We hire out camera attractions for weddings, launches and award evenings. We want a camera motion control robot arm that sweeps a camera past each guest; our crews will bring it by van and set it up.

1. It carries an action camera with its lamp on the usual two-finger mount (3 mm fingers at 6.4 mm centres, M5 screw). Payload up to 1 kg.
2. The camera works from 0.5 to 2.5 m above the floor, and at least 1.5 m out from the stand's centre at chest height. It sweeps through at least 270° round the stand, and pans, tilts and rolls.
3. Camera speed is 2 m/s, with a halt inside 1 s. A repeated move returns within 5 mm.
4. It stands free on uneven indoor floors, without ballast, outriggers or floor fixings, and doesn't tip over, even if the mains fail.
5. It rolls through a doorway 800 mm wide and 2 m high. It weighs at most 85 kg, and two people can lift it over a kerb.
6. It runs from one 230 V, 10 A socket, with 1 kW of drive power.
7. The host holds a stop control outside the arm's reach. A stop halts the arm under control, then cuts its drive power. Without power the arm holds its pose, and a trapped guest can be freed.
8. Guests will spill drinks on its base. No drink may reach mains parts, and no guest may touch wiring.
9. Our depots replace flexing cables with hand tools.
10. We need 100 a year, at a middle price: well under a film studio's robot, but built for weekly hire.

The maker should be a small machinery builder with turning, milling, sheet metal work, welding and printing in house, and regular suppliers of castings, mouldings, extrusions, gears, coating, circuit boards and motion parts.

---

**What keeps it upright**

1. The stand governs the design. The 800 mm door limits the base, and ballast is barred. The feet stand 320 mm from the middle both ways. My tally of the groups gives 77 kg, so with payload the stand resists 78 × 9.81 × 0.32 = 245 N m. The specified mass is 68 kg, which would leave only 217 N m. The first machine must be weighed.
2. The stretched arm asks about 94 N m at the shoulder and 25 N m at the elbow, estimates still to be tested. The controller refuses any move or halt above 160 N m about the base. Feet 268 mm out would hold 205 N m, a margin of 1.28, which is thin among guests. At 320 mm it is 1.53, or 1.35 at 68 kg.
3. The drives can give more than the stand can bear, so each keeps its own current limit: 70 N m at the turret, 140 at the shoulder and 45 at the elbow.

**Reaching 2.5 m and still passing a door**

4. A one-piece lift column would have to stand about 2.5 m tall, which fails the door. A single boom can't draw in towards the stand. A folding arm does both, with links of 795 and 855 mm on a shoulder 1109 mm up. With the upper arm leaning back 44° and the forearm folded, the top is at about 1.73 m.
5. The forearm runs beside the upper arm, so the elbow turns ±145°. The controller must keep the wrist off the pedestal and base, which it can reach.

**Base and pedestal**

6. The frame is welded S235 steel, with 38.1 × 76.2 × 3 mm beams and a plan of 713 × 713 mm over the caster pads. Levelling casters take up uneven floors, by a travel still to be confirmed with their supplier. With the wheels turned outward it needs 783 mm of door. Lifted by its two handles, it would load each person with about 39 kg, over the usual guide of 25 kg. So a 30 × 30 × 3 mm bar of 6061 lies pinned inside each beam. Drawn out and pinned again at either end, the bars reach 0.4 m past the feet, and two people lift one end at a time: the elbow's end first, or the folded arm's overhang could tip the stand back off the kerb. With that end on a 120 mm kerb, the mass centre is at most an estimated 0.46 m and their hands 1.02 m from the upper feet, so each bears up to 77 × 0.46 / 1.02 / 2 = 17 kg.
7. The pedestal is a 203.2 mm square 6061 tube with a 4.8 mm wall. A 100 × 3 mm round pole of the same alloy would tilt 1.5 mrad under 160 N m over 707 mm, or 2.7 mm at 1.8 m reach, a sag that changes with every pose. The square tube, before its openings, tilts under a twentieth of that, and it houses the turret motor and electrics.

**Six axes: need against supply**

8. Eight arcminutes of play in a planetary gearbox would move the camera 4.3 mm at 1.85 m. The three main axes use 100:1 strain wave units, with crossed-roller output bearings that also carry the links. The wrist has three geared bus servos.

| Axis | Need, N m | Rated, N m | Limit or peak, N m |
|---|---|---|---|
| Turret | 94 / 9.81 × 2 / 0.8 = 24, to halt 2 m/s in 0.8 s | 180 | 70 |
| Shoulder | 94 + 24 = 118 | 2.4 × 100 × 0.75 = 180 | 140 |
| Elbow | 25 + 6 = 31 | 40, by the reducer | 45 |
| Roll, pitch | (1 × 0.208 + 0.4 × 0.09) × 9.81 = 2.4 to hold; 3.0 while halting | 3 | 10.6 |
| Pan | small, near its axis | 3 | 10.6 |

9. The bearings' tilting loads must be confirmed with the reducer's supplier. Pan is set at 240°/s, the servo's full 40 rpm, so it has no speed margin.
10. Spring brakes hold 1.4 × 100 = 140 N m at turret and shoulder, 1.5 times the stretched arm's weight. The elbow's brake holds 45 N m. Stronger brakes would jerk the stand harder.

**Light links**

11. An upper arm milled from solid starts as a blank of about 15 kg. Two 3.04 mm 6061 side plates weigh about 1.5 kg before holes. Screwed to edge rails and end blocks, they make a closed box. Just beyond the root block they see 140 000 / 14 060 = 10 MPa, rails ignored, so stiffness matters more than strength.

**Stops that spare the gears**

12. Polyurethane buffers act 3° past each main axis's range. The turret's dog presses at 70 / 0.072 = 970 N on 10 × 12 mm, or 8 MPa. The shoulder's pin also brings the arm's weight: (140 + 94) / 0.074 = 3160 N on 16 × 12.2 mm, or 16 MPa. The buffers are sized for the current limits, not the drives' peak torque, and need a run-in test at full speed.

**Cables without slip rings**

13. The turret turns ±150°, so slip rings aren't needed. Two slack 12 mm sleeves slide through bell-mouth bushes from loops in the pedestal. They brush the turret and the upper arm's rim, so those edges are rounded. Their wear must be tested.
14. At the elbow, two slack turns lie in an 18 mm high drum. A 7.5 mm line plug on each side passes the 8.5 mm bushes, so that length can be changed alone.

**Stopping, freeing and spills**

15. The pendant's two-channel stop makes the drives halt the arm. One second later a safety relay drops the brakes and two contactors in series. A key switch, three guarded buttons and a 27 V battery open each brake without mains, while a second person bears the arm.
16. The supplies lie under the deck, with a sloping drip pan beneath each field of drain holes. One pan runs on under the pedestal's open foot, as drink that passes the sleeve bushes would otherwise fall on the drive supply. Bare slots would let a thrown drink straight in, so the vent and the fan guard have hoods, open only underneath. Each hood's mouth, 86 × 30 = 2580 mm², is as large as the slots behind it. The wiring in the pedestal is behind a screwed panel.

**Making 100 a year**

- Bought: motors, reducers, servos, brakes, couplings, bearings, casters, supplies and safety parts.
- Laser-cut, and bent where needed: deck, tray, panels, link plates, yoke and cross members. Flat outlines need no tooling; bends keep an inside radius near or above the sheet's thickness.
- Sawn: beams, lifting bars and pedestal tube. The frame is MIG welded and the pedestal TIG welded. The pedestal cap is finished first, then bolted to a thick ring for welding; its bore leaves 0.5 mm for the turret.
- Turned, then drilled or milled: 6061 turret base, neck, hubs and motor adapters, C45 input shafts, stainless wrist shafts. Seats are concentric steps.
- Milled from 6061: bracket, link blocks, rails, drum and wrist housings, with pocket corners rounded for the cutter.
- Printed in PA12: elbow cover, camera holder and vent hoods. At 100 a year I don't commit to moulds.
- Milled from polyurethane sheet: turret and shoulder buffers. The controller board is etched and populated.
- Steel frame, pedestal and link plates are powder coated black; most machined aluminium is anodised.

**Assembly and service**

1. Weld and coat the frame; fit handles, lifting bars, casters, supplies and deck.
2. Fit out the pedestal and bolt it down with eight M8 screws.
3. Build the turret drive on its base and lower it through the 166 mm cap bore.
4. Add neck, turret plate and bracket, then the shoulder drive. Ports in the adapter reach the coupling's screws.
5. Build the upper arm and elbow, wind the cable, fit the drum, then screw the arm on through holes in its outer plate.
6. Add forearm, wrist and camera. Set zeros with gauge pins, set the current limits, and test earth, stop, tilt switch and brake release.

For service, the panel opens with eight screws and the cables unplug.

**Check against the brief**

- Mount: met; the holder has 3.2 mm slots at 6.4 mm centres for the 3 mm fingers, and an M5 screw. 1 kg payload: roll and pitch hold it with 2.4 of their rated 3 N m, but a halt takes all 3, so the servos' heating is to be tested.
- Height: met; the wrist comes down to 0.25 m and the camera plate rises to 2.9 m.
- Reach: met; the plate is 1.7 m from centre, forwards, at chest height. Sweep: met, 300°.
- 2 m/s, and a halt in 0.8 s: set in the controller, to be tested.
- 5 mm return: to be tested.
- Free standing: 245 against 160 N m, a margin of 1.53, at 77 kg; to be tested after weighing. If the mains fail at full speed near upright, two feet may lift by at most an estimated 17 mm before settling; to be tested.
- Door: met, at 783 mm and 1.73 m. Mass: 68 kg specified, 77 kg tallied, both under 85, but 8 kg is a thin margin on a tally: weighing decides, with the scanners and wrist brakes fitted. Kerb lift: by the bars, one end at a time, each person bears up to 17 kg, under the usual guide of 25 kg; load and lean are to be tested.
- Drive power: met by the 1000 W supply. Every drive at its limit takes an estimated 19.5 A × 48 V = 936 W; this and the mains current are to be measured.
- Stop and release: provided, to be tested. The pendant's 5 m lead, less about 2 m down to the floor and up to the hand, lets the host stand 3 m off, outside the arm's 1.97 m.
- Holding without power: met on the three main axes, missed at the wrist. It has no brakes and sinks onto its buffers, so the controller parks the camera hanging before a planned switch-off; it can't when the mains fail.
- Spills: missed, as drops on the pedestal's leads can follow them through the deck to the drive supply. Touch: missed, as the sleeves, the shoulder brake's lead and the wrist's leads run in the open. They need covers, unless the buyer allows jacketed low-voltage leads; I have still to ask.
- Cable changes: met at the elbow by the line plugs, once the forearm and drum are unscrewed; the other moving leads also end in plugs or terminals.
- Price: not costed; parts and hours must be totalled before release. Weekly hire: life isn't shown, and needs an endurance run.

One more weak spot: the arm can lever the stand over against a wall. A tilt switch starts a halt at 1.5°, but the arm may push on for up to 0.8 s. Whether it halts before the stand tips must be worked out and tested, and crews must keep the space clear.

To do next. The model below has none of this yet, and all four hold up its release:

1. Guests who step into the sweep can be struck. Safety laser scanners on the base must trigger the stop; their range has to be worked out.
2. Drink that passes the sleeve bushes can run down the pedestal's leads, through the deck's cable grommet and on to the drive supply's terminals. The leads need a seal, or drip loops whose bends have to be worked out in the space between the supplies. The cooling must then be tested with hoods and pans in place.
3. Roll and pitch need power-off brakes, whose weight adds to the elbow's and the stand's load.
4. The sleeves and leads that run in the open need covers that still let the joints move, unless the buyer allows them as they are.

design.py (build123d, millimetres) builds the pieces and their assembly, and ends with product, the parts list, where each made piece names the folder of its shop programs. Its other words: bodies: what moves as one, the first standing still; joins: how the copies of a body hold; joints: a tree, each at 0 in the pose drawn; couples: gears, screws, belts and cables; cables: drawn only; order: each copy with the way it comes from, and how far; show: about six seconds of the product at work; yearly: how many are made in a year; spec: the ratings, loads, sizes and flows of such a product; drives: what moves each axis; tools: tool points with their payload; unit: two parts of one bought reducer or screw; tolerances: datums, sizes and fits that matter, by piece. Part 1 of 5:

FILE: design.py
"""Six-axis camera motion control arm on a pedestal with levelling casters."""

import math
from dataclasses import dataclass

from build123d import *


# ---------------------------------------------------------------- sizes
# Sheet and plate
GAUGE_18, GAUGE_14, GAUGE_13, GAUGE_11 = 1.21, 1.9, 2.28, 3.04
PLATE_1_4, PLATE_3_8, PLATE_3_4 = 6.35, 9.53, 19.05
LEAD_IN = 0.5
EDGE_R, RIM_R = 3, 1.5  # on the edges that the sleeves brush
PILOT_PLAY = 0.04
GRIP, SLIP = 0.02, 0.1  # a seat under its pin, key or bearing; a hole over its dowel, with room for both pieces' hole positions
BUSH_D, BUSH_BORE, BUSH_FLANGE = 10.5, 8.5, 12  # the line plugs pass through the cable bushes
STUD_HOLE, CLINCH_HOLE, TERMINAL_T = 4, 5.4, 0.8  # self-clinching M4 studs and nuts, ring terminals
CORD_GROOVE = {1.5: (2, 1.1), 2: (2.7, 1.5)}  # width and depth of a face groove for each O-ring cord
ZERO_PIN_D, ELBOW_ZERO_PIN_D = 5, 4  # a gauge pin in these holes sets the zero of each main axis

# Axes
SHOULDER_OFFSET = 72
SHOULDER_RISE = 97
UPPER_LENGTH, FORE_LENGTH = 795, 855
SHOULDER_ANGLE, ELBOW_ANGLE, PITCH_ANGLE, CAMERA_TILT = 134, -137, -92, -16
TURRET_RANGE, SHOULDER_RANGE, ELBOW_RANGE = 150, 90, 145
ROLL_RANGE, PITCH_RANGE, PAN_RANGE = 150, 140, 170
OVERRUN = 3  # degrees from the end of a range to its buffer

# Working limits. The stand is free, and with the payload its feet hold 245 N m
TORQUE_LIMITS = {"turret": 70, "shoulder": 140, "elbow": 45}  # N m; each drive keeps its own as a current limit, whatever the controller asks
TIPPING_LIMIT = 160  # N m about the middle of the base; the controller refuses a move that would pass it, or whose halt would
CAMERA_SPEED, HALT_TIME = 2000, 0.8  # mm/s and s, which keep to it in any pose; the axes reach their listed speeds with the arm drawn in
MAIN_BRAKE, ELBOW_BRAKE = 1.4, 0.45  # N m at the motor: 1.5 times what the stretched arm weighs. A halt by the brakes alone from full speed can lift two feet up to 17 mm; the stand settles back
TILT_TRIP = 1.5  # degrees off level at which the tilt switch stops the drives, should the arm lever the stand against something

# Base
FEET = 640  # from foot to foot, both ways: the stand's hold against tipping, within the width of a door
BEAM_W, BEAM_H, BEAM_WALL, BEAM_R = 38.1, 76.2, 3, 5
BEAM_Y = FEET / 2
SPAN = FEET - BEAM_W
CASTER_H, CASTER_PLATE, CASTER_PLATE_T, CASTER_HOLES = 84, 73, 3.5, 58
BEAM_LENGTH = FEET + CASTER_PLATE - 2 * GAUGE_11
CASTER_TRAIL, WHEEL_D, WHEEL_W, AXLE_Z = 48, 46, 24, 25
BEAM_Z = CASTER_H + PLATE_1_4
BEAM_TOP = BEAM_Z + BEAM_H
MEMBER_X, MEMBER_FLANGE = 141, 38
NUT_BAR_W, NUT_BAR_L = 25, 290
SHELF_DEPTH, SHELF_DROP = 112, 3
DECK_X, DECK_Y, DECK_PITCH, DECK_HOLE = 280, 612.5, 12.7, 6.35
DECK_ROWS, DECK_COLUMNS, DECK_FIELD_Y = 16, 10, 204
DECK_CABLE_D, DECK_CABLE_Y = 48, 62
DECK_WINDOW, DECK_WINDOW_Y = (124, 90), -37  # under the pedestal, over the foot pan
PENDANT, PENDANT_AT, PENDANT_BUTTONS = (62, 106, 48), (85, 200), (22, -22)  # parked on the deck; in use the host holds it outside the arm's reach
TRAY_X, TRAY_Y = 270, 580
DRIP_W, DRIP_L, DRIP_H, DRIP_FROM, DRIP_SLOPE, DRIP_RELIEF = 202, 167, 9, 130, 3, 1  # pans under the deck's holes
FOOT_PAN_L, FOOT_PAN_FROM = 310, -13  # this one also lies under the deck's window
HANDLE_D, HANDLE_SPAN, HANDLE_RISE, HANDLE_R = 9.525, 122, 43, 19
HANDLE_WASHER_T = 1.2
# Lifting bars, stowed in the beams. Pinned at either end, they reach 400 past the feet; lengths count from the pin
BAR, BAR_WALL, BAR_TAIL, BAR_REACH = 30, 3, 70, 548
BAR_PIN_D, BAR_PIN_HOLE, BAR_PIN_X = 8, 8.5, 172
BAR_PIN_BALLS = 10  # across the pin's locking balls, which catch behind the beam's far wall
BAR_Z = BAR / 2 + BEAM_WALL - BEAM_H / 2  # on the beam's floor
INLET_Y, SWITCH_Y, INLET_Z = 90, 146, 32

# Pedestal
FOOT_SIZE, FOOT_BOLT_X, FOOT_BOLT_Y = 279.4, 122, (78, 122)
FOOT_OPENING, FOOT_OPENING_X = (134, 176), 17
TUBE_SIZE, TUBE_WALL, TUBE_LENGTH = 203.2, 4.8, 707
TUBE_OUT, TUBE_IN = TUBE_SIZE / 2, TUBE_SIZE / 2 - TUBE_WALL
CAP_SIZE, CAP_BORE, CAP_CIRCLE = 218, 166, 182
CAP_PLAY = 0.5  # of the turret's spigot: the cap is finished before it is welded
GROMMET_AT, GROMMET_THREAD, SLEEVE_D = 82, 25, 12
BELL_BORE, BELL_R, BELL_L, BELL_RISE = 14, 30, 17, 4  # the flare that each sleeve slides over
FOOT_Z = BEAM_TOP + GAUGE_11
TUBE_Z = FOOT_Z + PLATE_3_8
CAP_Z = TUBE_Z + TUBE_LENGTH
CAP_TOP = CAP_Z + PLATE_3_8
# Heights on the tube count from its lower end
VENT_Z, FAN_Z, WINDOW_Z = 164, 535, 675
VENT_RADII, VENT_SLOT, VENT_BAR = (13, 21, 29, 37), 5, 6
FAN_SIZE, FAN_DEPTH, FAN_HOLES = 80, 25, 71.5  # 80 mm fan frame
HOOD_IN, HOOD_WALL, HOOD_DEPTH, HOOD_LIP, HOOD_FLANGE = 43, 3, 30, 50, 60  # over the fan guard and the vent; the lip hangs below their slots
WINDOW_L, WINDOW_H, WINDOW_T = 92, 20, 3
SOCKET_X, SOCKET_Z = 62, 672
OPENING_W, OPENING_H, OPENING_Z = 156, 384, 215
PANEL_W, PANEL_H = 190, 412
RELEASE_Z, RELEASE_PITCH, BUTTON_D = 457, 38, 22  # a key switch and a brake release button for each main axis, 22 mm panel units
SPACER_L = 20
# The loops of the shoulder sleeve, on the rear wall, and of the arm sleeve, on the vent's wall
CLIP_RISE = 8.8
LOOP_LEGS = [(CLIP_RISE - TUBE_IN, -44), (50, CLIP_RISE - TUBE_IN)]
LOOP_TOPS, CLIP_Z, LOOP_BOTTOMS = (465, 650), (400, 602), (110, 380)
BATTERY, BATTERY_AT, TILT_SWITCH, TILT_SWITCH_AT, FLOOR_HOLES = (30, 58, 54), (-71, 62), (24, 50, 26), (-78, -66), 30  # on the pedestal's foot
SPACERS = [(30, 37), (30, 194), (30, 372), (-52, 37), (-52, 205), (-52, 390), (68, 116), (68, 293), (-14, 101), (-14, 311)]
MODULE_Y, MODULE_Z, MODULE_HOLES = -46, (160, 250), (42, 46)
LIMITER_AT = (-25, 150)
MOUNT_W, MOUNT_H, MOUNT_Y = 142, 376, 5
WING_AT, WING_W, WING_H, WING_BEND_R = 86, 130, 208, 2.5  # the plate's wing faces the service opening
BOARD_W, BOARD_H, BOARD_T, BOARD_INSET, BOARD_Z, BOARD_LIFT = 120, 90, 1.6, 5, 330, 10
RAIL_X, RAIL_Z, RAIL_L = 66, (155, 68), 110  # EN 60715 top-hat rail 35 x 7.5
RELAY_X, CONTACTOR_X = 106, (76, 39)

# Size 40 strain wave unit. Drive sizes count along the axis from the flange's seat, toward the output
BIG_FLANGE_D, BIG_FLANGE_T, BIG_BODY_D, BIG_PILOT_D, BIG_CIRCLE = 160, 16, 127, 100, 144
BIG_OUTPUT_Z, BIG_OUTPUT_D, BIG_OUTPUT_CIRCLE, BIG_OUTPUT_BORE = 38, 96, 68, 32
# Size 20 strain wave unit
SMALL_FLANGE_D, SMALL_FLANGE_T, SMALL_BODY_D, SMALL_PILOT_D, SMALL_CIRCLE = 93, 10, 72, 56, 82
SMALL_OUTPUT_Z, SMALL_OUTPUT_D, SMALL_OUTPUT_CIRCLE, SMALL_OUTPUT_BORE = 28, 52, 32, 14
# NEMA 34 and NEMA 23 motor faces
N34_SIZE, N34_PILOT, N34_HOLES, N34_SHAFT, N34_FLANGE, N34_LENGTH, N34_PLUG = 86, 73, 69.6, 12.7, 9, 103, 58
N23_SIZE, N23_PILOT, N23_HOLES, N23_SHAFT, N23_FLANGE, N23_LENGTH, N23_PLUG = 57, 38.1, 47.14, 9.525, 6, 103, 37
N34_BODY, N23_BODY, MOTOR_CAP_L = 80, 56, 25
N34_CAP_R, N34_CAP_W, N34_CAP_REACH, CAP_RIM, HONEYCOMB = 46, 60, 68, 8, 7
CAP_SCREWS = [(-11, 40), (23, 35), (39, -15), (-39, -15), (23, -61), (-23, -61)]
CAP_PADS = [(11, 34, 18, 10, 2), (-22, -16, 20, 20, 9), (14, -38, 28, 24, 2), (-15, -38, 24, 24, 11)]  # place, width, height, corner
PLUG_W, PLUG_H, PLUG_L, PLUG_DEPTH = 28, 11, 40, 8
ADAPTER_RING_Z, ADAPTER_SQUARE_Z, MOTOR_Z = -38, -104, -116
ADAPTER_NECK_D, ADAPTER_CORNER_D = 84, 114
BEARING_Z, BRAKE_Z, BRAKE_T, BRAKE_CIRCLE = -36, -46, 20, 56
SEAL_BORE, SEAL_D, SEAL_W, SEAL_Z = 20, 30, 7, -44  # DIN 3760 shaft seal between the gear's grease and the brake
BONDED_SEAL_T = 1
RETAINER_D, RETAINER_BORE = 66, 31
SHAFT_D, SHAFT_TOP, SHAFT_END = 14, -2, -84
KEY_W, KEY_L, KEY_DEPTH, KEY_Z = 5, 16, 3, (-14, -56)  # DIN 6885 A
COUPLING_D, COUPLING_HUB, COUPLING_GAP = 39, 15.5, 3  # each shaft ends flush with its hub
COUPLING_Z = SHAFT_END - COUPLING_GAP - COUPLING_HUB
COUPLING_SCREW_R, COUPLING_SCREW_Z = 13.5, (COUPLING_HUB / 2, 1.5 * COUPLING_HUB + COUPLING_GAP)  # a tangential M4 clamp screw in each hub
BIG_DOWEL_R, SMALL_DOWEL_R = 41, 18.5  # the dowel in each reducer's output

# End stops. A main axis's buffer bears the drive's torque limit together with the arm's weight: 8 (J1), 15 (J2) and 4 MPa (J3).
# It also takes a run-in at the camera's full speed with the arm stretched: 12, 23 and 5 J
PAD_SHEET, PAD_SEAT_R = 12.7, 10  # cast polyurethane, 60 Shore D
STOP_R, GROOVE_W, GROOVE_DEPTH, TURRET_BUFFER_L = 72, 12, 12.5, 21
DOG_L, DOG_W, DOG_H, DOG_POCKET = 18, 10, 18, 5
SHOULDER_STOP_R, STOP_PIN_D, SHOULDER_GROOVE_W, SHOULDER_GROOVE_DEPTH, SHOULDER_BUFFER_L = 74, 16, 17, 9, 50
SHOULDER_PIN_L, ELBOW_PIN_L, PIN_WALL = 50, 40, 5.5
ROLL_STOP_R, ROLL_PIN_D, ROLL_GROOVE_W, ROLL_GROOVE_DEPTH, ROLL_BUFFER_D = 20, 4, 5, 4, 4.6
PITCH_PAD = (44, 2.5, 10)

# Turret
BASE_D, BASE_SPIGOT, BASE_STEP, BASE_TOP = 203, 9.5, 27.5, 38.5
RING_D, NECK_D, NECK_BORE, NECK_H, NECK_FLANGE, NECK_GAP, NECK_CIRCLE = 160, 116, 90, 69, 12, 1.5, 103
TURRET_SEAT_Z = CAP_TOP - BASE_SPIGOT
NECK_Z = TURRET_SEAT_Z + BIG_OUTPUT_Z
TABLE_Z = NECK_Z + NECK_H
TABLE_D, TABLE_END = 214, 105
TABLE_POCKET_D, TABLE_POCKET_DEPTH = 84, 15  # over the neck's bore
SHOULDER_Z = TABLE_Z + PLATE_3_4 + SHOULDER_RISE
# Offsets along the shoulder and elbow axes count from the turret axis, toward the upper arm
BRACKET_R, BRACKET_FOOT, BRACKET_BACK, BRACKET_SEAT, BRACKET_FACE = 85, 140, 52, 78, 113
SUPPORT_W, SUPPORT_R, SUPPORT_SCREW_X = 98, 56, 50
LINER_T, LINER_SQUEEZE = 3, 0.6  # rubber round the motor takes up what the support is out of line
SUPPORT_BORE = N34_BODY + 2 * (LINER_T - LINER_SQUEEZE)
CLAMP_AT, CLAMP_TURN = (-97, 47.5), 24  # holds the shoulder sleeve under the motor

# Upper arm
UPPER_ROOT_R, UPPER_TIP_R, UPPER_GAP = 60, SMALL_FLANGE_D / 2, 44.45
UPPER_IN = 120.5
UPPER_CORE = UPPER_IN + GAUGE_11
UPPER_LID = UPPER_CORE + UPPER_GAP
UPPER_OUT = UPPER_LID + GAUGE_11
UPPER_STATIONS = [47 + 96 * k for k in range(8)]
UPPER_RAIL_H, UPPER_SCREW_IN, UPPER_RAIL_FROM, UPPER_RAIL_TO = 15, 8.5, 58, 743
ROOT_CIRCLE = 100
ZERO_ANGLE = 14  # from the arm's axis to its gauge hole, which meets the bracket's when the arm is upright
SADDLE_X, SADDLE_RISE = 652, 15
NOTCH_W, NOTCH_FROM = 30, 683
GLAND_X, GLAND_D = 74, 16
RAIL_END_SCREW = 735
LINE_PLUG_D, LINE_PLUG_L = 7.5, 40  # the wrist cable parts on each side of the elbow
RAIL_WEB, RAIL_WALL, RAIL_BOSS, RAIL_CORNER = 2.5, 2.5, 13, 7
SHOULDER_HUB_T = UPPER_IN - BRACKET_SEAT - BIG_OUTPUT_Z

# Elbow
ELBOW_SEAT, ELBOW_ADAPTER_T, ELBOW_LEG_FROM = 150, 11, 692
COVER_R, COVER_LOBE, COVER_LOBE_W, COVER_WALL, COVER_END = 35, 52, 48, 2, 3
DRUM_H, DRUM_FLOOR, DRUM_WALL, DRUM_TAIL, DRUM_OPENING_R, DRUM_SCREW_R, DRUM_BOSS_R = 18, 3, 3.5, 56, 32.5, 42, 3.8
ELBOW_STOP_R, ELBOW_BUFFER, ELBOW_PIN_OUT = 72, (18, 16, 14), 15.5  # outside the drum, away from the cable
LUG_END, LUG_DOWEL_X, LUG_SCREW, LUG_BLEND = 90, -71, (-80, 8.5), 6.5
ELBOW_HUB_D, ELBOW_CABLE = 44, (20, 20)
CABLE_WAY_W, CABLE_WAY_L, CABLE_WAY_DEPTH = 11.5, 36, 28  # lets the line plug round the corner
MOTOR_RING_BORE = 44  # O-ring under the elbow motor

# Bus servo; its sizes count from the output axis and the front face
SERVO_W, SERVO_L, SERVO_H, SERVO_NOSE = 33.5, 58.5, 44, 13.75
HORN_D, HORN_H, HORN_CIRCLE = 26, 6, 22
HORN_PILOT, HORN_PILOT_L = 12, 2
SERVO_PLUG_W, SERVO_PLUG_L, SERVO_PLUG_IN, SERVO_PLUG_OUT = 6, 15, 5, 6  # a socket in each end of the case
SERVO_SIDE_Y, SERVO_SIDE_Z, SERVO_FACE_X, SERVO_FACE_Y = (-3, 36), (-14, -30), 12, (18, 34)

# Forearm
FORE_ROOT_R, FORE_TIP_R, FORE_END = 38, 29, 733
FORE_IN = 101.5
FORE_MID = FORE_IN - GAUGE_11 - SERVO_W / 2
FORE_FACE = SERVO_W / 2 + GAUGE_11
FORE_STATIONS = [113 + 128.5 * k for k in range(5)]
FORE_RAIL_H, FORE_SCREW_IN, FORE_RAIL_FROM, FORE_TOP_TO, FORE_BOTTOM_TO = 13, 7.5, 42, 665, 716
ELBOW_HUB_T = ELBOW_SEAT - SMALL_OUTPUT_Z - FORE_IN
ROLL_SERVO_X = 711
FORE_SLOT = (74, 44, 15)  # place, length and width of the slot over the line plug
CONVERTER, CONVERTER_X = (58, 37, 13), 160
LEAD_CLIP_X, LEAD_CLIP_Y, LEAD_CLIP_RISE = 714, 6, 4.2

# Wrist
NOSE_D, NOSE_L, NOSE_LUG, NOSE_LUG_IN, NOSE_SCREW = 57, 37, 15, 16.5, (7, 22)
WRIST_BEARING = (15, 28, 7)  # 6902
JOURNAL_PLAY = 0.02  # the inner rings and the hubs slide on, and are clamped
SHAFT_FLANGE_D, SHAFT_FLANGE_T, SHAFT_COLLAR_D, SHAFT_FLAT = 27, 3, 17, 1
ROLL_COLLAR, ROLL_SHAFT_L, ROLL_BORE = 18, 71, 9
HOUSING_W, HOUSING_HUB, HOUSING_L, HOUSING_BORE_L, HOUSING_SLOT = 52, 2, 71.5, 20, 36
CHAMBER_W, CHAMBER_L, CHAMBER_DEPTH, SLIT_W, PINCH_AT = 22, 21, 48, 1.5, 11
YOKE_W, YOKE_L, YOKE_BEND_R, YOKE_HOLE = 34, 54, 2.5, 8
YOKE_IN = SERVO_H / 2 + HORN_H
PAN_OFFSET = SERVO_L / 2 - SERVO_NOSE
PAN_FACE = YOKE_L + SERVO_H
PAN_BLOCK_W, PAN_BLOCK_FROM, PAN_BLOCK_L, PAN_BLOCK_FLOOR, PAN_SCREW = 36, 108, 25, 2, 14
PAN_SHAFT_L = 39
PLATE_W, PLATE_L, PLATE_T, PLATE_HUB, PLATE_SIDE_HOLE = 36, 42, 10, 6, 13
PLATE_FACE = PAN_BLOCK_FROM + PAN_BLOCK_L - PAN_BLOCK_FLOOR + PLATE_HUB + PLATE_T
KNUCKLE, FINGER_T, FINGER_PITCH, FINGER_R = 15, 3, 3.2, 7.5  # action camera two-finger mount

# ISO metric threads and screws
THREAD_PITCH = {2.5: 0.45, 3: 0.5, 4: 0.7, 5: 0.8, 6: 1, 8: 1.25, 10: 1.5, 16: 1.5, 22: 1.5, 25: 1.5}
TAP_DRILL = {2.5: 2.05, 3: 2.5, 4: 3.3, 5: 4.2, 6: 5, 8: 6.8, 10: 8.5}
CLEARANCE = {2.5: 2.9, 3: 3.4, 4: 4.5, 5: 5.5, 6: 6.6, 8: 9, 10: 11}
CAP_HEAD = {2.5: (4.5, 2), 3: (5.5, 2.5), 4: (7, 3), 5: (8.5, 4), 6: (10, 5), 8: (13, 6), 10: (16, 8)}
BUTTON_HEAD = {2.5: (4.7, 1.5), 3: (5.7, 2), 4: (7.6, 2.5), 5: (9.5, 3)}
COUNTERBORE = {3: (6, 3.5), 4: (8, 4.5), 5: (9.5, 5.5), 6: (11, 6.5), 8: (13.5, 8.5), 10: (17.5, 7)}
LOCK_NUT = {4: (7, 3.2, 5), 5: (8, 4.7, 6.2), 6: (10, 5.2, 7)}

UP, DOWN, RIGHT, LEFT, BACK, FRONT = (0, 0, 1), (0, 0, -1), (1, 0, 0), (-1, 0, 0), (0, 1, 0), (0, -1, 0)
BOTH = (-1, 1)
ON_BASE = (Align.CENTER, Align.CENTER, Align.MIN)


# ---------------------------------------------------------------- patterns and features
def polar(r, degrees):
    return r * math.cos(math.radians(degrees)), r * math.sin(math.radians(degrees))


def ring(d, count, z, start=None):
    """Points on a bolt circle, half a step off the x axis unless a start angle is given."""
    start = 180 / count if start is None else start
    return [(*polar(d / 2, start + 360 * k / count), z) for k in range(count)]


def corners(dx, dy, z, x=0, y=0):
    return [(x + i * dx / 2, y + j * dy / 2, z) for i in BOTH for j in BOTH]


def level(points, z):
    return [(p[0], p[1], z) for p in points]


@dataclass
class Holes:
    """Like holes: their mouths, their direction, and the diameter and depth that are drilled."""

    places: list
    along: tuple
    d: float
    depth: float
    blind: bool = False
    tap: float = 0
    thread: float = 0
    counterbore: tuple = (0, 0)
    countersink: float = 0
    fit: bool = False

    def cutter(self):
        r = self.d / 2
        mouth = self.tap / 2 or r
        side = [(mouth, 0)]
        if self.counterbore[0]:
            side = [(self.counterbore[0] / 2, 0), (self.counterbore[0] / 2, self.counterbore[1]), (mouth, self.counterbore[1])]
        if self.countersink:
            side = [(self.countersink / 2, 0), (mouth, self.countersink / 2 - mouth)]
        if self.tap and self.blind:
            side += [(mouth, self.thread), (r, self.thread)]
        side.append((r if self.blind else mouth, self.depth))
        point = r / math.tan(math.radians(59)) if self.blind and self.d < 13 else 0
        outline = Wire.make_polygon([(x, 0, z) for x, z in [(0, 0), *side, (0, self.depth + point)]])
        return Solid.revolve(Face(outline), 360, Axis.Z)

    def seats(self, lift=0):
        """Where the heads of their screws bear."""
        way = Vector(self.along)
        return [Plane(Vector(p) + way * (self.counterbore[1] - lift), z_dir=-way).location for p in self.places]


def tapped(m, places, along, thread):
    return Holes(places, along, TAP_DRILL[m], thread + math.ceil(6 * THREAD_PITCH[m]) / 2, blind=True, tap=m, thread=thread)


def tapped_through(m, places, along, depth):
    return Holes(places, along, TAP_DRILL.get(m, m - THREAD_PITCH[m]), depth, tap=m, thread=depth)


def cleared(m, places, along, depth):
    return Holes(places, along, CLEARANCE[m], depth)


def counterbored(m, places, along, depth):
    return Holes(places, along, CLEARANCE[m], depth, counterbore=COUNTERBORE[m])


def countersunk(m, places, along, depth):
    return Holes(places, along, CLEARANCE[m], depth, countersink=2.24 * m)


def fitted(d, places, along, depth, blind=False):
    """Reamed or bored to H7, with a lead-in."""
    return Holes(places, along, d, depth, blind=blind, countersink=d + 2 * LEAD_IN, fit=True)


def gauge_hole(d, places, along, depth, blind=False):
    """Reamed for the pin that sets an axis to zero."""
    return Holes(places, along, d, depth, blind=blind, fit=True)


def drill(*sets):
    """Cuts sets of holes into the part that is being built."""
    for holes in sets:
        with Locations(*[Plane(p, z_dir=holes.along) for p in holes.places]):
            add(holes.cutter(), mode=Mode.SUBTRACT)


def contour(*steps):
    """The half section (r, z) through corners (diameter, z) or (diameter, z, chamfer)."""
    points = [Vector(s[0] / 2, s[1]) for s in steps]
    out = []
    for k, (p, step) in enumerate(zip(points, steps)):
        ends = (points[k - 1], points[(k + 1) % len(points)])
        out += [p + (q - p).normalized() * step[2] for q in ends] if len(step) > 2 else [p]
    return [(p.X, p.Y) for p in out]


def half_section(points):
    with BuildSketch(Plane.XZ) as sketch:
        Polygon(*points, align=None)
    return sketch.sketch


def disc(d, z0, z1, x=0, y=0, mode=Mode.ADD):
    with Locations((x, y, z0)):
        Cylinder(d / 2, z1 - z0, align=ON_BASE, mode=mode)


def block(x0, x1, y0, y1, z0, z1, mode=Mode.ADD):
    with Locations((x0, y0, z0)):
        Box(x1 - x0, y1 - y0, z1 - z0, align=Align.MIN, mode=mode)


def arc_slot(r, middle, half_angle, width):
    with BuildSketch() as sketch:
        SlotArc(Edge.make_three_point_arc(*[polar(r, middle + k * half_angle) for k in (-1, 0, 1)]), width)
    return sketch.sketch


@dataclass
class StopGroove:
    """An arc in which a pin or dog runs, with a buffer at each end."""

    r: float
    width: float
    swing: float
    runner: float
    buffer: float

    def angle(self, past):
        """So far beyond the end of the range and its overrun."""
        return self.swing + OVERRUN + math.degrees(past / self.r)

    def outline(self, middle=0):
        return arc_slot(self.r, middle, self.angle(self.runner / 2 + self.buffer - self.width / 2 + 0.05), self.width)

    def buffers(self, z, middle=0):
        return [Rot(0, 0, middle + s * self.angle((self.runner + self.buffer) / 2)) * Pos(self.r, 0, z) for s in BOTH]

    def pads(self, z, middle=0):
        """Where the two curved buffers lie; the first is turned over."""
        start = self.angle(self.runner / 2)
        return [Rot(0, 0, middle - start) * Pos(0, 0, z + PAD_SHEET) * Rot(180, 0, 0), Rot(0, 0, middle + start) * Pos(0, 0, z)]


TURRET_STOP = StopGroove(STOP_R, GROOVE_W, TURRET_RANGE, DOG_L, TURRET_BUFFER_L)
SHOULDER_STOP = StopGroove(SHOULDER_STOP_R, SHOULDER_GROOVE_W, SHOULDER_RANGE, STOP_PIN_D, SHOULDER_BUFFER_L)
ROLL_STOP = StopGroove(ROLL_STOP_R, ROLL_GROOVE_W, ROLL_RANGE, ROLL_PIN_D, ROLL_BUFFER_D)


def stop_pad(groove):
    """Fills the end of a stop groove, whose walls back it."""
    width = groove.width - 1
    start, end = (math.degrees(past / groove.r) for past in (-PAD_SEAT_R / 2, groove.buffer - groove.width / 2))
    with BuildPart() as pad:
        with BuildSketch():
            add(arc_slot(groove.r, (start + end) / 2, (end - start) / 2, width))
            with Locations((groove.r, -PAD_SEAT_R)):
                Circle(PAD_SEAT_R, mode=Mode.SUBTRACT)
            with Locations((groove.r, -width / 7)):
                Rectangle(2 * width, 2 * width, align=(Align.CENTER, Align.MAX), mode=Mode.SUBTRACT)
        extrude(amount=PAD_SHEET)
    return pad.part


def make_turret_buffer():
    return stop_pad(TURRET_STOP)


def make_shoulder_buffer():
    return stop_pad(SHOULDER_STOP)


def keyhole(r, width, reach, corner, blend):
    """A circle with a lobe toward -y."""
    with BuildSketch() as sketch:
        Circle(r)
        Rectangle(width, reach, align=(Align.CENTER, Align.MAX))
        fillet([v for v in sketch.vertices() if abs(abs(v.X) - width / 2) < 0.01 and v.Y > 1 - reach], blend)
        fillet(sketch.vertices().group_by(Axis.Y)[0], corner)
    return sketch.sketch


@dataclass
class Taper:
    """A link's outline: two circles on the x axis and their tangents."""

    root: float
    tip: float
    length: float

    @property
    def angle(self):
        return math.degrees(math.asin((self.root - self.tip) / self.length))

    def point(self, along, inset, side):
        """So far along an edge from where it leaves the root circle, and so far inside it."""
        p = Vector(along, self.root - inset).rotate(Axis.Z, -self.angle)
        return p.X, side * p.Y

    def inward(self, side):
        """Square to an edge."""
        return (*polar(-1, side * (90 - self.angle)), 0)

    def points(self, stations, inset, z):
        return [(*self.point(s, inset, side), z) for side in BOTH for s in stations]

    def outline(self, end=None):
        """With both ends round, or cut off square to the axis at end."""
        run = end or math.sqrt(self.length**2 - (self.root - self.tip) ** 2)
        a, b, c, d = self.point(run, 0, 1), self.point(0, 0, 1), self.point(0, 0, -1), self.point(run, 0, -1)
        with BuildSketch() as sketch:
            with BuildLine():
                Line(a, b)
                ThreePointArc(b, (-self.root, 0), c)
                Line(c, d)
                Line(d, a) if end else ThreePointArc(d, (self.length + self.tip, 0), a)
            make_face()
        return sketch.sketch

    def rail(self, side, z):
        """Where a rail lies: its x along the edge, its z inward."""
        start = Vector(*self.point(0, 0, side), z)
        return Plane(start, x_dir=Vector(*self.point(1, 0, side), z) - start, z_dir=Vector(*self.point(0, 1, side), z) - start).location


UPPER_TAPER = Taper(UPPER_ROOT_R, UPPER_TIP_R, UPPER_LENGTH)
FORE_TAPER = Taper(FORE_ROOT_R, FORE_TIP_R, FORE_END)


def flat_plate(length, width, thickness, corner, holes):
    with BuildPart() as plate:
        with BuildSketch():
            RectangleRounded(length, width, corner)
        extrude(amount=thickness)
        drill(*holes)
    return plate.part


# ---------------------------------------------------------------- base
handle_holes = cleared(5, [(s * HANDLE_SPAN / 2, 0, BEAM_H / 2 - BEAM_WALL) for s in BOTH], UP, BEAM_WALL)
handle_access = Holes(level(handle_holes.places, -BEAM_H / 2), UP, 12, BEAM_WALL)
beam_pin_holes = Holes([(s * BAR_PIN_X, -BEAM_W / 2, BAR_Z) for s in BOTH], BACK, BAR_PIN_HOLE, BEAM_W)


def make_beam():
    with BuildPart() as beam:
        with BuildSketch(Plane.YZ):
            RectangleRounded(BEAM_W, BEAM_H, BEAM_R)
            RectangleRounded(BEAM_W - 2 * BEAM_WALL, BEAM_H - 2 * BEAM_WALL, BEAM_R - BEAM_WALL, mode=Mode.SUBTRACT)
        extrude(amount=BEAM_LENGTH / 2, both=True)
        drill(handle_holes, handle_access, beam_pin_holes)
    return beam.part


def make_beam_cap():
    """Its window passes the lifting bar, and bears it in use."""
    with BuildPart() as cap:
        add(flat_plate(BEAM_H, BEAM_W, GAUGE_11, BEAM_R, []))
        with BuildSketch(), Locations((BAR_Z, 0)):
            RectangleRounded(BAR + 1, BAR + 1, 2)
        extrude(amount=GAUGE_11, mode=Mode.SUBTRACT)
    return cap.part


bar_pin_hole = Holes([(0, -BAR / 2, 0)], BACK, BAR_PIN_BALLS + 0.5, BAR)  # passes the pin's balls


def make_lifting_bar():
    """Along x, with its pin hole at x = 0."""
    with BuildPart() as bar:
        with BuildSketch(Plane.YZ.offset(-BAR_TAIL)):
            RectangleRounded(BAR, BAR, 3)
            RectangleRounded(BAR - 2 * BAR_WALL, BAR - 2 * BAR_WALL, 1, mode=Mode.SUBTRACT)
        extrude(amount=BAR_TAIL + BAR_REACH)
        drill(bar_pin_hole)
    return bar.part


pad_holes = cleared(6, corners(CASTER_HOLES, CASTER_HOLES, PLATE_1_4), DOWN, PLATE_1_4)


def make_caster_pad():
    return flat_plate(CASTER_PLATE, CASTER_PLATE, PLATE_1_4, 5, [pad_holes])


FOOT_BOLTS_Y = [s * y for s in BOTH for y in FOOT_BOLT_Y]
DECK_SCREWS_Y, TRAY_SCREWS_Y = (-255, 255), (-230, 0, 230)
BOLT_INSET = MEMBER_X - FOOT_BOLT_X
member_bolt_holes = cleared(8, [(BOLT_INSET, y, BEAM_H) for y in FOOT_BOLTS_Y], DOWN, GAUGE_11)
member_nut_holes = [
    Holes([(BOLT_INSET, y, BEAM_H) for y in DECK_SCREWS_Y], DOWN, CLINCH_HOLE, GAUGE_11),
    Holes([(BOLT_INSET, y, 0) for y in TRAY_SCREWS_Y], UP, CLINCH_HOLE, GAUGE_11),
]
FRAME_STUD_Y, DECK_STUD = 45, (-80, 20)  # earth
frame_stud_hole = Holes([(0, FRAME_STUD_Y, INLET_Z)], RIGHT, STUD_HOLE, GAUGE_11)
inlet_threads = tapped_through(3, [(0, INLET_Y + s * 20, INLET_Z) for s in BOTH], RIGHT, GAUGE_11)
MEMBER_CUTOUTS = [(INLET_Y, INLET_Z, 28, 28), (SWITCH_Y, INLET_Z, 12.9, 19.2)]  # IEC 60320 C14 inlet, rocker switch


def cross_member(holes, cutouts=()):
    """A bent channel along y, its web's outside at x = 0."""
    with BuildPart() as member:
        with BuildSketch(Plane.XZ) as section:
            Rectangle(MEMBER_FLANGE, BEAM_H, align=Align.MIN)
            fillet(section.vertices().group_by(Axis.X)[0], 2 * GAUGE_11)
            with Locations((GAUGE_11, GAUGE_11)):
                RectangleRounded(2 * MEMBER_FLANGE, BEAM_H - 2 * GAUGE_11, GAUGE_11, align=Align.MIN, mode=Mode.SUBTRACT)
        extrude(amount=SPAN / 2, both=True)
        for y, z, w, h in cutouts:
            block(0, GAUGE_11, y - w / 2, y + w / 2, z - h / 2, z + h / 2, Mode.SUBTRACT)
        drill(member_bolt_holes, *holes)
    return member.part


def make_front_member():
    return cross_member(member_nut_holes)


def make_rear_member():
    return cross_member([*member_nut_holes, inlet_threads, frame_stud_hole], MEMBER_CUTOUTS)


nut_bar_holes = [tapped_through(8, [(0, y, PLATE_3_8) for y in FOOT_BOLTS_Y], DOWN, PLATE_3_8)]


def make_nut_bar(holes=nut_bar_holes):
    return flat_plate(NUT_BAR_W, NUT_BAR_L, PLATE_3_8, 3, holes)


shelf_holes = Holes([(SHELF_DEPTH / 2 - 10, s * y, GAUGE_11) for s in BOTH for y in (217, 238)], DOWN, 6, GAUGE_11)


def make_shelf():
    return flat_plate(SHELF_DEPTH, SPAN, GAUGE_11, 1, [shelf_holes])


FOOT_BOLTS = [(s * FOOT_BOLT_X, y) for s in BOTH for y in FOOT_BOLTS_Y]
deck_screw_holes = cleared(4, [(s * FOOT_BOLT_X, y, GAUGE_11) for s in BOTH for y in DECK_SCREWS_Y], DOWN, GAUGE_11)
deck_holes = [
    deck_screw_holes,
    cleared(8, level(FOOT_BOLTS, GAUGE_11), DOWN, GAUGE_11),
    Holes([(0, DECK_CABLE_Y, GAUGE_11)], DOWN, DECK_CABLE_D, GAUGE_11),
    Holes([(*DECK_STUD, GAUGE_11)], DOWN, STUD_HOLE, GAUGE_11),
]


def make_deck(perforated=True):
    with BuildPart() as deck:
        with BuildSketch():
            RectangleRounded(DECK_X, DECK_Y, 3)
            with Locations((0, DECK_WINDOW_Y)):
                RectangleRounded(*DECK_WINDOW, 12, mode=Mode.SUBTRACT)
            if perforated:
                with Locations((0, -DECK_FIELD_Y), (0, DECK_FIELD_Y)), GridLocations(DECK_PITCH, DECK_PITCH, DECK_ROWS, DECK_COLUMNS):
                    Circle(DECK_HOLE / 2, mode=Mode.SUBTRACT)
        extrude(amount=GAUGE_11)
        drill(*deck_holes)
    return deck.part


def make_drip_pan(length=DRIP_L):
    """Hangs under a field of the deck's holes, keeps them from the mains parts and sheds past the tray's end"""
    t, start = GAUGE_18, 2 * GAUGE_18 + DRIP_RELIEF
    upright = (Align.CENTER, Align.MIN)
    with BuildPart() as pan:
        with BuildSketch(Plane.XZ.offset(-start)):
            RectangleRounded(DRIP_W, 4 * DRIP_H, 2 * t, align=upright)
            with Locations((0, t)):
                RectangleRounded(DRIP_W - 2 * t, 4 * DRIP_H, t, align=upright, mode=Mode.SUBTRACT)
        extrude(amount=start - length)
        with BuildSketch(Plane.YZ):
            RectangleRounded(DRIP_L, 3 * DRIP_H, 2 * t, align=Align.MIN)
            with Locations((t, t)):
                RectangleRounded(DRIP_L, 3 * DRIP_H, t, align=Align.MIN, mode=Mode.SUBTRACT)
            Rectangle(start, 2 * DRIP_H, align=Align.MIN, mode=Mode.INTERSECT)
        extrude(amount=DRIP_W / 2 - start, both=True)
        split(bisect_by=Plane((0, 0, DRIP_H)).rotated((DRIP_SLOPE, 0, 0)), keep=Keep.BOTTOM)
    return pan.part


def make_foot_pan():
    """Also catches what runs out of the pedestal's foot, over the drive supply"""
    return make_drip_pan(FOOT_PAN_L)


# The supplies under the deck: width, length, height, hole pattern, place
DRIVE_SUPPLY, DRIVE_SUPPLY_HOLES, DRIVE_SUPPLY_Y = (127, 295, 41), (90, 240), -110
LOGIC_SUPPLY, LOGIC_SUPPLY_HOLES, LOGIC_SUPPLY_Y = (97, 159, 30), (66, 120), 180
TRAY_STUD = (-80, 50)
tray_screw_holes = cleared(4, [(s * FOOT_BOLT_X, y, 0) for s in BOTH for y in TRAY_SCREWS_Y], UP, GAUGE_13)
supply_screw_holes = cleared(4, corners(*DRIVE_SUPPLY_HOLES, 0, y=DRIVE_SUPPLY_Y) + corners(*LOGIC_SUPPLY_HOLES, 0, x=30, y=LOGIC_SUPPLY_Y), UP, GAUGE_13)


def make_supply_tray():
    return flat_plate(TRAY_X, TRAY_Y, GAUGE_13, 5, [tray_screw_holes, supply_screw_holes, Holes([(*TRAY_STUD, 0)], UP, STUD_HOLE, GAUGE_13)])


handle_threads = tapped(5, level(handle_holes.places, 0), UP, 10)


def make_handle():
    half = HANDLE_SPAN / 2
    with BuildPart() as handle:
        with BuildLine(Plane.XZ):
            FilletPolyline((-half, 0), (-half, HANDLE_RISE), (half, HANDLE_RISE), (half, 0), radius=HANDLE_R)
        with BuildSketch(Plane((-half, 0, 0))):
            Circle(HANDLE_D / 2)
        sweep()
        drill(handle_threads)
    return handle.part


# ---------------------------------------------------------------- pedestal
foot_bolt_holes = cleared(8, level(FOOT_BOLTS, PLATE_3_8), DOWN, PLATE_3_8)

floor_screw_holes = countersunk(4, [(x, y + s * FLOOR_HOLES / 2, 0) for x, y in (BATTERY_AT, TILT_SWITCH_AT) for s in BOTH], UP, PLATE_3_8)


def make_pedestal_foot():
    with BuildPart() as foot:
        with BuildSketch():
            RectangleRounded(FOOT_SIZE, FOOT_SIZE, 6)
            with Locations((FOOT_OPENING_X, 0)):
                RectangleRounded(*FOOT_OPENING, 20, mode=Mode.SUBTRACT)
        extrude(amount=PLATE_3_8)
        drill(foot_bolt_holes, floor_screw_holes)
    return foot.part


def on_wall(along, points):
    """Mouths on the tube's outside, from points (across, height) on the wall that is entered in this direction."""
    return [(-along[0] * TUBE_OUT, along[0] * u, z) if along[0] else (u, -along[1] * TUBE_OUT, z) for u, z, *_ in points]


RELEASE_X = [(k - 1.5) * RELEASE_PITCH for k in range(4)]
PANEL_SCREWS = [(s * 87, z) for s in BOTH for z in (-190, -63, 63, 190)]
HOOD_SCREWS = [(s * 53, z) for s in BOTH for z in (-30, 30)]
spacer_holes = cleared(4, on_wall(LEFT, SPACERS), LEFT, TUBE_WALL)
module_holes = cleared(3, on_wall(LEFT, [p for z in MODULE_Z for p in corners(*MODULE_HOLES, 0, MODULE_Y, z)]), LEFT, TUBE_WALL)
tube_holes = [
    spacer_holes,
    module_holes,
    cleared(4, on_wall(FRONT, corners(FAN_HOLES, FAN_HOLES, 0, y=FAN_Z)), FRONT, TUBE_WALL),
    tapped_through(3, on_wall(FRONT, [(SOCKET_X - s * 9.5, SOCKET_Z + s * 12) for s in BOTH]), FRONT, TUBE_WALL),
    Holes(on_wall(FRONT, [(SOCKET_X, SOCKET_Z)]), FRONT, 24, TUBE_WALL),
    tapped_through(4, on_wall(FRONT, [(x, OPENING_Z + z) for x, z in PANEL_SCREWS]), FRONT, TUBE_WALL),
    Holes(on_wall(FRONT, [(x, RELEASE_Z) for x in RELEASE_X]), FRONT, BUTTON_D + 0.5, TUBE_WALL),
    tapped_through(4, on_wall(FRONT, [(x, FAN_Z + z) for x, z in HOOD_SCREWS]), FRONT, TUBE_WALL),
    tapped_through(4, on_wall(BACK, [(x, VENT_Z + z) for x, z in HOOD_SCREWS]), BACK, TUBE_WALL),
]


def vent():
    """Rings of slots between two crossed bars."""
    with BuildSketch() as sketch:
        for r in VENT_RADII:
            half_angle = 45 - math.degrees(math.asin((VENT_BAR + VENT_SLOT) / 2 / r))
            with PolarLocations(0, 4):
                add(arc_slot(r, 0, half_angle, VENT_SLOT))
    return sketch.sketch


def make_pedestal_tube(holes=tube_holes):
    with BuildPart() as tube:
        with BuildSketch():
            Rectangle(TUBE_SIZE, TUBE_SIZE)
            Rectangle(2 * TUBE_IN, 2 * TUBE_IN, mode=Mode.SUBTRACT)
        extrude(amount=TUBE_LENGTH)
        with BuildSketch(Plane.XZ.offset(TUBE_IN)):
            with Locations((0, VENT_Z)):
                add(vent())
            with Locations((0, WINDOW_Z)):
                RectangleRounded(WINDOW_L, WINDOW_H, 7)
        extrude(amount=TUBE_WALL, mode=Mode.SUBTRACT)
        with BuildSketch(Plane.XZ.offset(-TUBE_OUT)):
            with Locations((0, FAN_Z)):
                add(vent())
            with Locations((0, OPENING_Z)):
                RectangleRounded(OPENING_W, OPENING_H, 7)
        extrude(amount=TUBE_WALL, mode=Mode.SUBTRACT)
        drill(*holes)
    return tube.part


GROMMETS = [(-GROMMET_AT, -s * GROMMET_AT) for s in BOTH]
cap_grommet_holes = tapped_through(GROMMET_THREAD, level(GROMMETS, PLATE_3_8), DOWN, PLATE_3_8)
cap_seat = Holes([(0, 0, PLATE_3_8)], DOWN, CAP_BORE, PLATE_3_8, countersink=CAP_BORE + 2 * LEAD_IN)
cap_holes = [cap_seat, tapped_through(6, ring(CAP_CIRCLE, 8, PLATE_3_8), DOWN, PLATE_3_8), cap_grommet_holes]


def make_pedestal_cap(holes=cap_holes):
    return flat_plate(CAP_SIZE, CAP_SIZE, PLATE_3_8, 4, holes)


panel_holes = cleared(4, [(y, z, GAUGE_13) for y, z in PANEL_SCREWS], DOWN, GAUGE_13)


def make_service_panel():
    return flat_plate(PANEL_W, PANEL_H, GAUGE_13, 6, [panel_holes])


def make_radio_window():
    return flat_plate(WINDOW_L + 24, WINDOW_H + 24, WINDOW_T, 4, [])


hood_screw_holes = cleared(4, level(HOOD_SCREWS, HOOD_WALL), DOWN, HOOD_WALL)


def make_vent_hood():
    """Its back is on z = 0, and it is open only toward -y, which is down."""
    out = HOOD_IN + HOOD_WALL
    with BuildPart() as hood:
        block(-HOOD_FLANGE, HOOD_FLANGE, -HOOD_LIP, out, 0, HOOD_WALL)
        block(-out, out, -HOOD_LIP, out, 0, HOOD_DEPTH + HOOD_WALL)
        block(-HOOD_IN, HOOD_IN, -2 * HOOD_LIP, HOOD_IN, 0, HOOD_DEPTH, Mode.SUBTRACT)
        drill(hood_screw_holes)
    return hood.part


# The electrics plate and what it carries are drawn in the wall's coordinates (across, height)
mount_screw_holes = cleared(4, level(SPACERS, GAUGE_13), DOWN, GAUGE_13)
BOARD_SCREWS = corners(BOARD_W - 2 * BOARD_INSET, BOARD_H - 2 * BOARD_INSET, 0)
BOARD_POSTS = [(MOUNT_Y + x, BOARD_Z + y, 0) for x, y, _ in BOARD_SCREWS]
MOUNT_FOOT = OPENING_Z - MOUNT_H / 2
# On the wing: from the plate's back, height
RAIL_SCREWS = [(RAIL_X + s * 48, z, 0) for z in RAIL_Z for s in BOTH]
MOUNT_STUD = (120, 222)
limiter_screw_holes = cleared(3, corners(*MODULE_HOLES, 0, *LIMITER_AT), UP, GAUGE_13)
mount_holes = [mount_screw_holes, limiter_screw_holes, Holes(BOARD_POSTS, UP, 4.2, GAUGE_13)]
wing_holes = [Holes([(WING_AT, p[1], p[0]) for p in places], LEFT, d, GAUGE_13) for places, d in ((RAIL_SCREWS, CLINCH_HOLE), ([MOUNT_STUD], STUD_HOLE))]


def make_electrics_plate():
    """The board lies along the wall; the terminals, relay and contactors stand on the wing, facing the service opening."""
    corner = (Align.MAX, Align.MIN)
    with BuildPart() as plate:
        with BuildSketch(), Locations((MOUNT_Y, OPENING_Z)):
            RectangleRounded(MOUNT_W, MOUNT_H, 6)
        extrude(amount=GAUGE_13)
        with BuildSketch(Plane.XZ.offset(-MOUNT_FOOT)), Locations((WING_AT, 0)):
            RectangleRounded(MOUNT_W, 2 * WING_W, WING_BEND_R + GAUGE_13, align=corner)
            with Locations((-GAUGE_13, GAUGE_13)):
                RectangleRounded(MOUNT_W, 2 * WING_W, WING_BEND_R, align=corner, mode=Mode.SUBTRACT)
            Rectangle(WING_AT, WING_W, align=corner, mode=Mode.INTERSECT)
        extrude(amount=-WING_H)
        drill(*mount_holes, *wing_holes)
    return plate.part


board_holes = Holes(level(BOARD_SCREWS, BOARD_T), DOWN, 3.2, BOARD_T)


def make_controller_board():
    return flat_plate(BOARD_W, BOARD_H, BOARD_T, 2, [board_holes])


# ---------------------------------------------------------------- turret
TURRET_BASE_SECTION = contour(
    (BIG_BODY_D, 0, 1), (CAP_BORE - CAP_PLAY, 0, LEAD_IN), (CAP_BORE - CAP_PLAY, BASE_SPIGOT), (BASE_D, BASE_SPIGOT, LEAD_IN),
    (BASE_D, BASE_STEP, 1), (RING_D, BASE_STEP), (RING_D, BASE_TOP, LEAD_IN), (BIG_BODY_D, BASE_TOP, LEAD_IN),
)
base_screw_holes = counterbored(6, ring(CAP_CIRCLE, 8, BASE_STEP), DOWN, BASE_STEP - BASE_SPIGOT)
turret_base_holes = [base_screw_holes, tapped(8, ring(BIG_CIRCLE, 8, 0), UP, 18), gauge_hole(ZERO_PIN_D, [(0, STOP_R, BASE_TOP - GROOVE_DEPTH)], DOWN, 8, blind=True)]


def make_turret_base(holes=turret_base_holes):
    with BuildPart() as base:
        revolve(half_section(TURRET_BASE_SECTION), Axis.Z)
        with BuildSketch(Plane.XY.offset(BASE_TOP)):
            add(TURRET_STOP.outline())
        extrude(amount=-GROOVE_DEPTH, mode=Mode.SUBTRACT)
        drill(*holes)
    return base.part

NECK_SECTION = contour(
    (22, -4), (BIG_OUTPUT_BORE - PILOT_PLAY, -4, LEAD_IN), (BIG_OUTPUT_BORE - PILOT_PLAY, 0), (BIG_OUTPUT_D, 0), (BIG_OUTPUT_D, NECK_GAP),
    (RING_D, NECK_GAP, LEAD_IN), (RING_D, NECK_FLANGE, 1), (NECK_D, NECK_FLANGE), (NECK_D, NECK_H, LEAD_IN),
    (NECK_BORE, NECK_H, LEAD_IN), (NECK_BORE, NECK_FLANGE), (22, NECK_FLANGE),
)
NECK_DOWELS = ring(NECK_CIRCLE, 2, NECK_H, 30)
neck_screw_holes = cleared(10, ring(BIG_OUTPUT_CIRCLE, 8, 0), UP, NECK_FLANGE)
dog_screw_hole = countersunk(5, [(STOP_R, 0, NECK_FLANGE)], DOWN, NECK_FLANGE - NECK_GAP - DOG_POCKET)
neck_output_dowel = fitted(6 - GRIP, [(0, -BIG_DOWEL_R, 0)], UP, 8.5, blind=True)
neck_holes = [
    neck_screw_holes,
    neck_output_dowel,
    gauge_hole(ZERO_PIN_D, [(0, STOP_R, NECK_GAP)], UP, NECK_FLANGE - NECK_GAP),
    dog_screw_hole,
    tapped(6, ring(NECK_CIRCLE, 6, NECK_H, 0), DOWN, 14),
    fitted(6 - GRIP, NECK_DOWELS, DOWN, 10, blind=True),
]


def make_turret_neck(holes=neck_holes):
    with BuildPart() as neck:
        revolve(half_section(NECK_SECTION), Axis.Z)
        with BuildSketch(Plane.XY.offset(NECK_GAP)), Locations((STOP_R, 0)):
            SlotOverall(DOG_L + SLIP, DOG_W + SLIP, rotation=90)  # the stop dog's pocket
        extrude(amount=DOG_POCKET, mode=Mode.SUBTRACT)
        drill(*holes)
    return neck.part


dog_thread = tapped_through(5, [(0, 0, 0)], DOWN, DOG_H)


def make_turret_stop_dog(holes=(dog_thread,)):
    """Let into the neck's flange, with its back at z = 0"""
    with BuildPart() as dog:
        with BuildSketch():
            SlotOverall(DOG_L, DOG_W)
        extrude(amount=-DOG_H)
        drill(*holes)
    return dog.part


# Under the bracket, as (along x from the shoulder axis, offset)
BRACKET_SCREWS = [(s * 54, z) for s in BOTH for z in (65, 100)]
BRACKET_DOWELS = [(s * 38, 83) for s in BOTH]
SUPPORT_SCREWS = (-34, 0, 34)
table_neck_holes = counterbored(6, ring(NECK_CIRCLE, 6, PLATE_3_4, 0), DOWN, PLATE_3_4)
table_bracket_holes = counterbored(8, [(x - SHOULDER_OFFSET, -z, 0) for x, z in BRACKET_SCREWS], UP, PLATE_3_4)
table_dowel_holes = fitted(8 - GRIP, [(x - SHOULDER_OFFSET, -z, PLATE_3_4) for x, z in BRACKET_DOWELS], DOWN, PLATE_3_4)
table_holes = [
    table_neck_holes,
    table_bracket_holes,
    table_dowel_holes,
    fitted(6 + SLIP, level(NECK_DOWELS, 0), UP, PLATE_3_4),
    tapped(6, [(x - SHOULDER_OFFSET, TABLE_END, PLATE_3_4 / 2) for x in SUPPORT_SCREWS], FRONT, 13),
    tapped(6, [(*CLAMP_AT, PLATE_3_4)], DOWN, 12),
    Holes([(0, 0, 0)], UP, TABLE_POCKET_D, TABLE_POCKET_DEPTH, blind=True),
]


def make_turret_plate(holes=table_holes):
    """A disc, with a corner under the shoulder bracket and a flat for the motor support."""
    r, side, foot = TABLE_D / 2, -SHOULDER_OFFSET - SUPPORT_W / 2, -SHOULDER_OFFSET - BRACKET_FOOT / 2
    corner = Vector(foot + BRACKET_FOOT, -BRACKET_FACE)
    run_out = polar(r, math.degrees(math.atan2(corner.Y, corner.X) + math.acos(r / corner.length)))
    flat_end = (math.sqrt(r**2 - TABLE_END**2), TABLE_END)
    with BuildPart() as plate:
        with BuildSketch() as outline:
            with BuildLine():
                Polyline(flat_end, (side, TABLE_END), (side, -BRACKET_BACK), (foot, -BRACKET_BACK), (foot, -BRACKET_FACE), corner, run_out)
                ThreePointArc(run_out, (r, 0), flat_end)
            make_face()
            fillet(outline.vertices().sort_by_distance((side, -BRACKET_BACK, 0))[0], 10)
            fillet([v for v in outline.vertices() if v.X < foot + 0.01], EDGE_R + 1)
        extrude(amount=PLATE_3_4)
        fillet(plate.edges().group_by(Axis.Z)[0], EDGE_R)
        drill(*holes)
    return plate.part


BRACKET_THREADS = ring(BIG_CIRCLE, 8, BRACKET_SEAT)
bracket_holes = [
    Holes([(0, 0, BRACKET_BACK)], UP, BIG_FLANGE_D + 0.2, BRACKET_SEAT - BRACKET_BACK, blind=True, countersink=BIG_FLANGE_D + 1.2),
    fitted(BIG_BODY_D, [(0, 0, BRACKET_SEAT)], UP, BRACKET_FACE - BRACKET_SEAT),
    tapped(8, [p for p in BRACKET_THREADS if p[1] > -BIG_CIRCLE / 4], UP, 18),
    tapped_through(8, [p for p in BRACKET_THREADS if p[1] < -BIG_CIRCLE / 4], UP, BRACKET_FACE - BRACKET_SEAT),
    tapped(8, [(x, -SHOULDER_RISE, z) for x, z in BRACKET_SCREWS], BACK, 17),
    fitted(8 + SLIP, [(x, -SHOULDER_RISE, z) for x, z in BRACKET_DOWELS], BACK, 11, blind=True),
    gauge_hole(ZERO_PIN_D, [(*polar(SHOULDER_STOP_R, 90 + ZERO_ANGLE), BRACKET_FACE - SHOULDER_GROOVE_DEPTH)], DOWN, 8, blind=True),
    Holes([(x, y, BRACKET_FACE) for x, y, _ in BRACKET_THREADS if y < -BIG_CIRCLE / 4], DOWN, 8, 2.5, countersink=12),
]
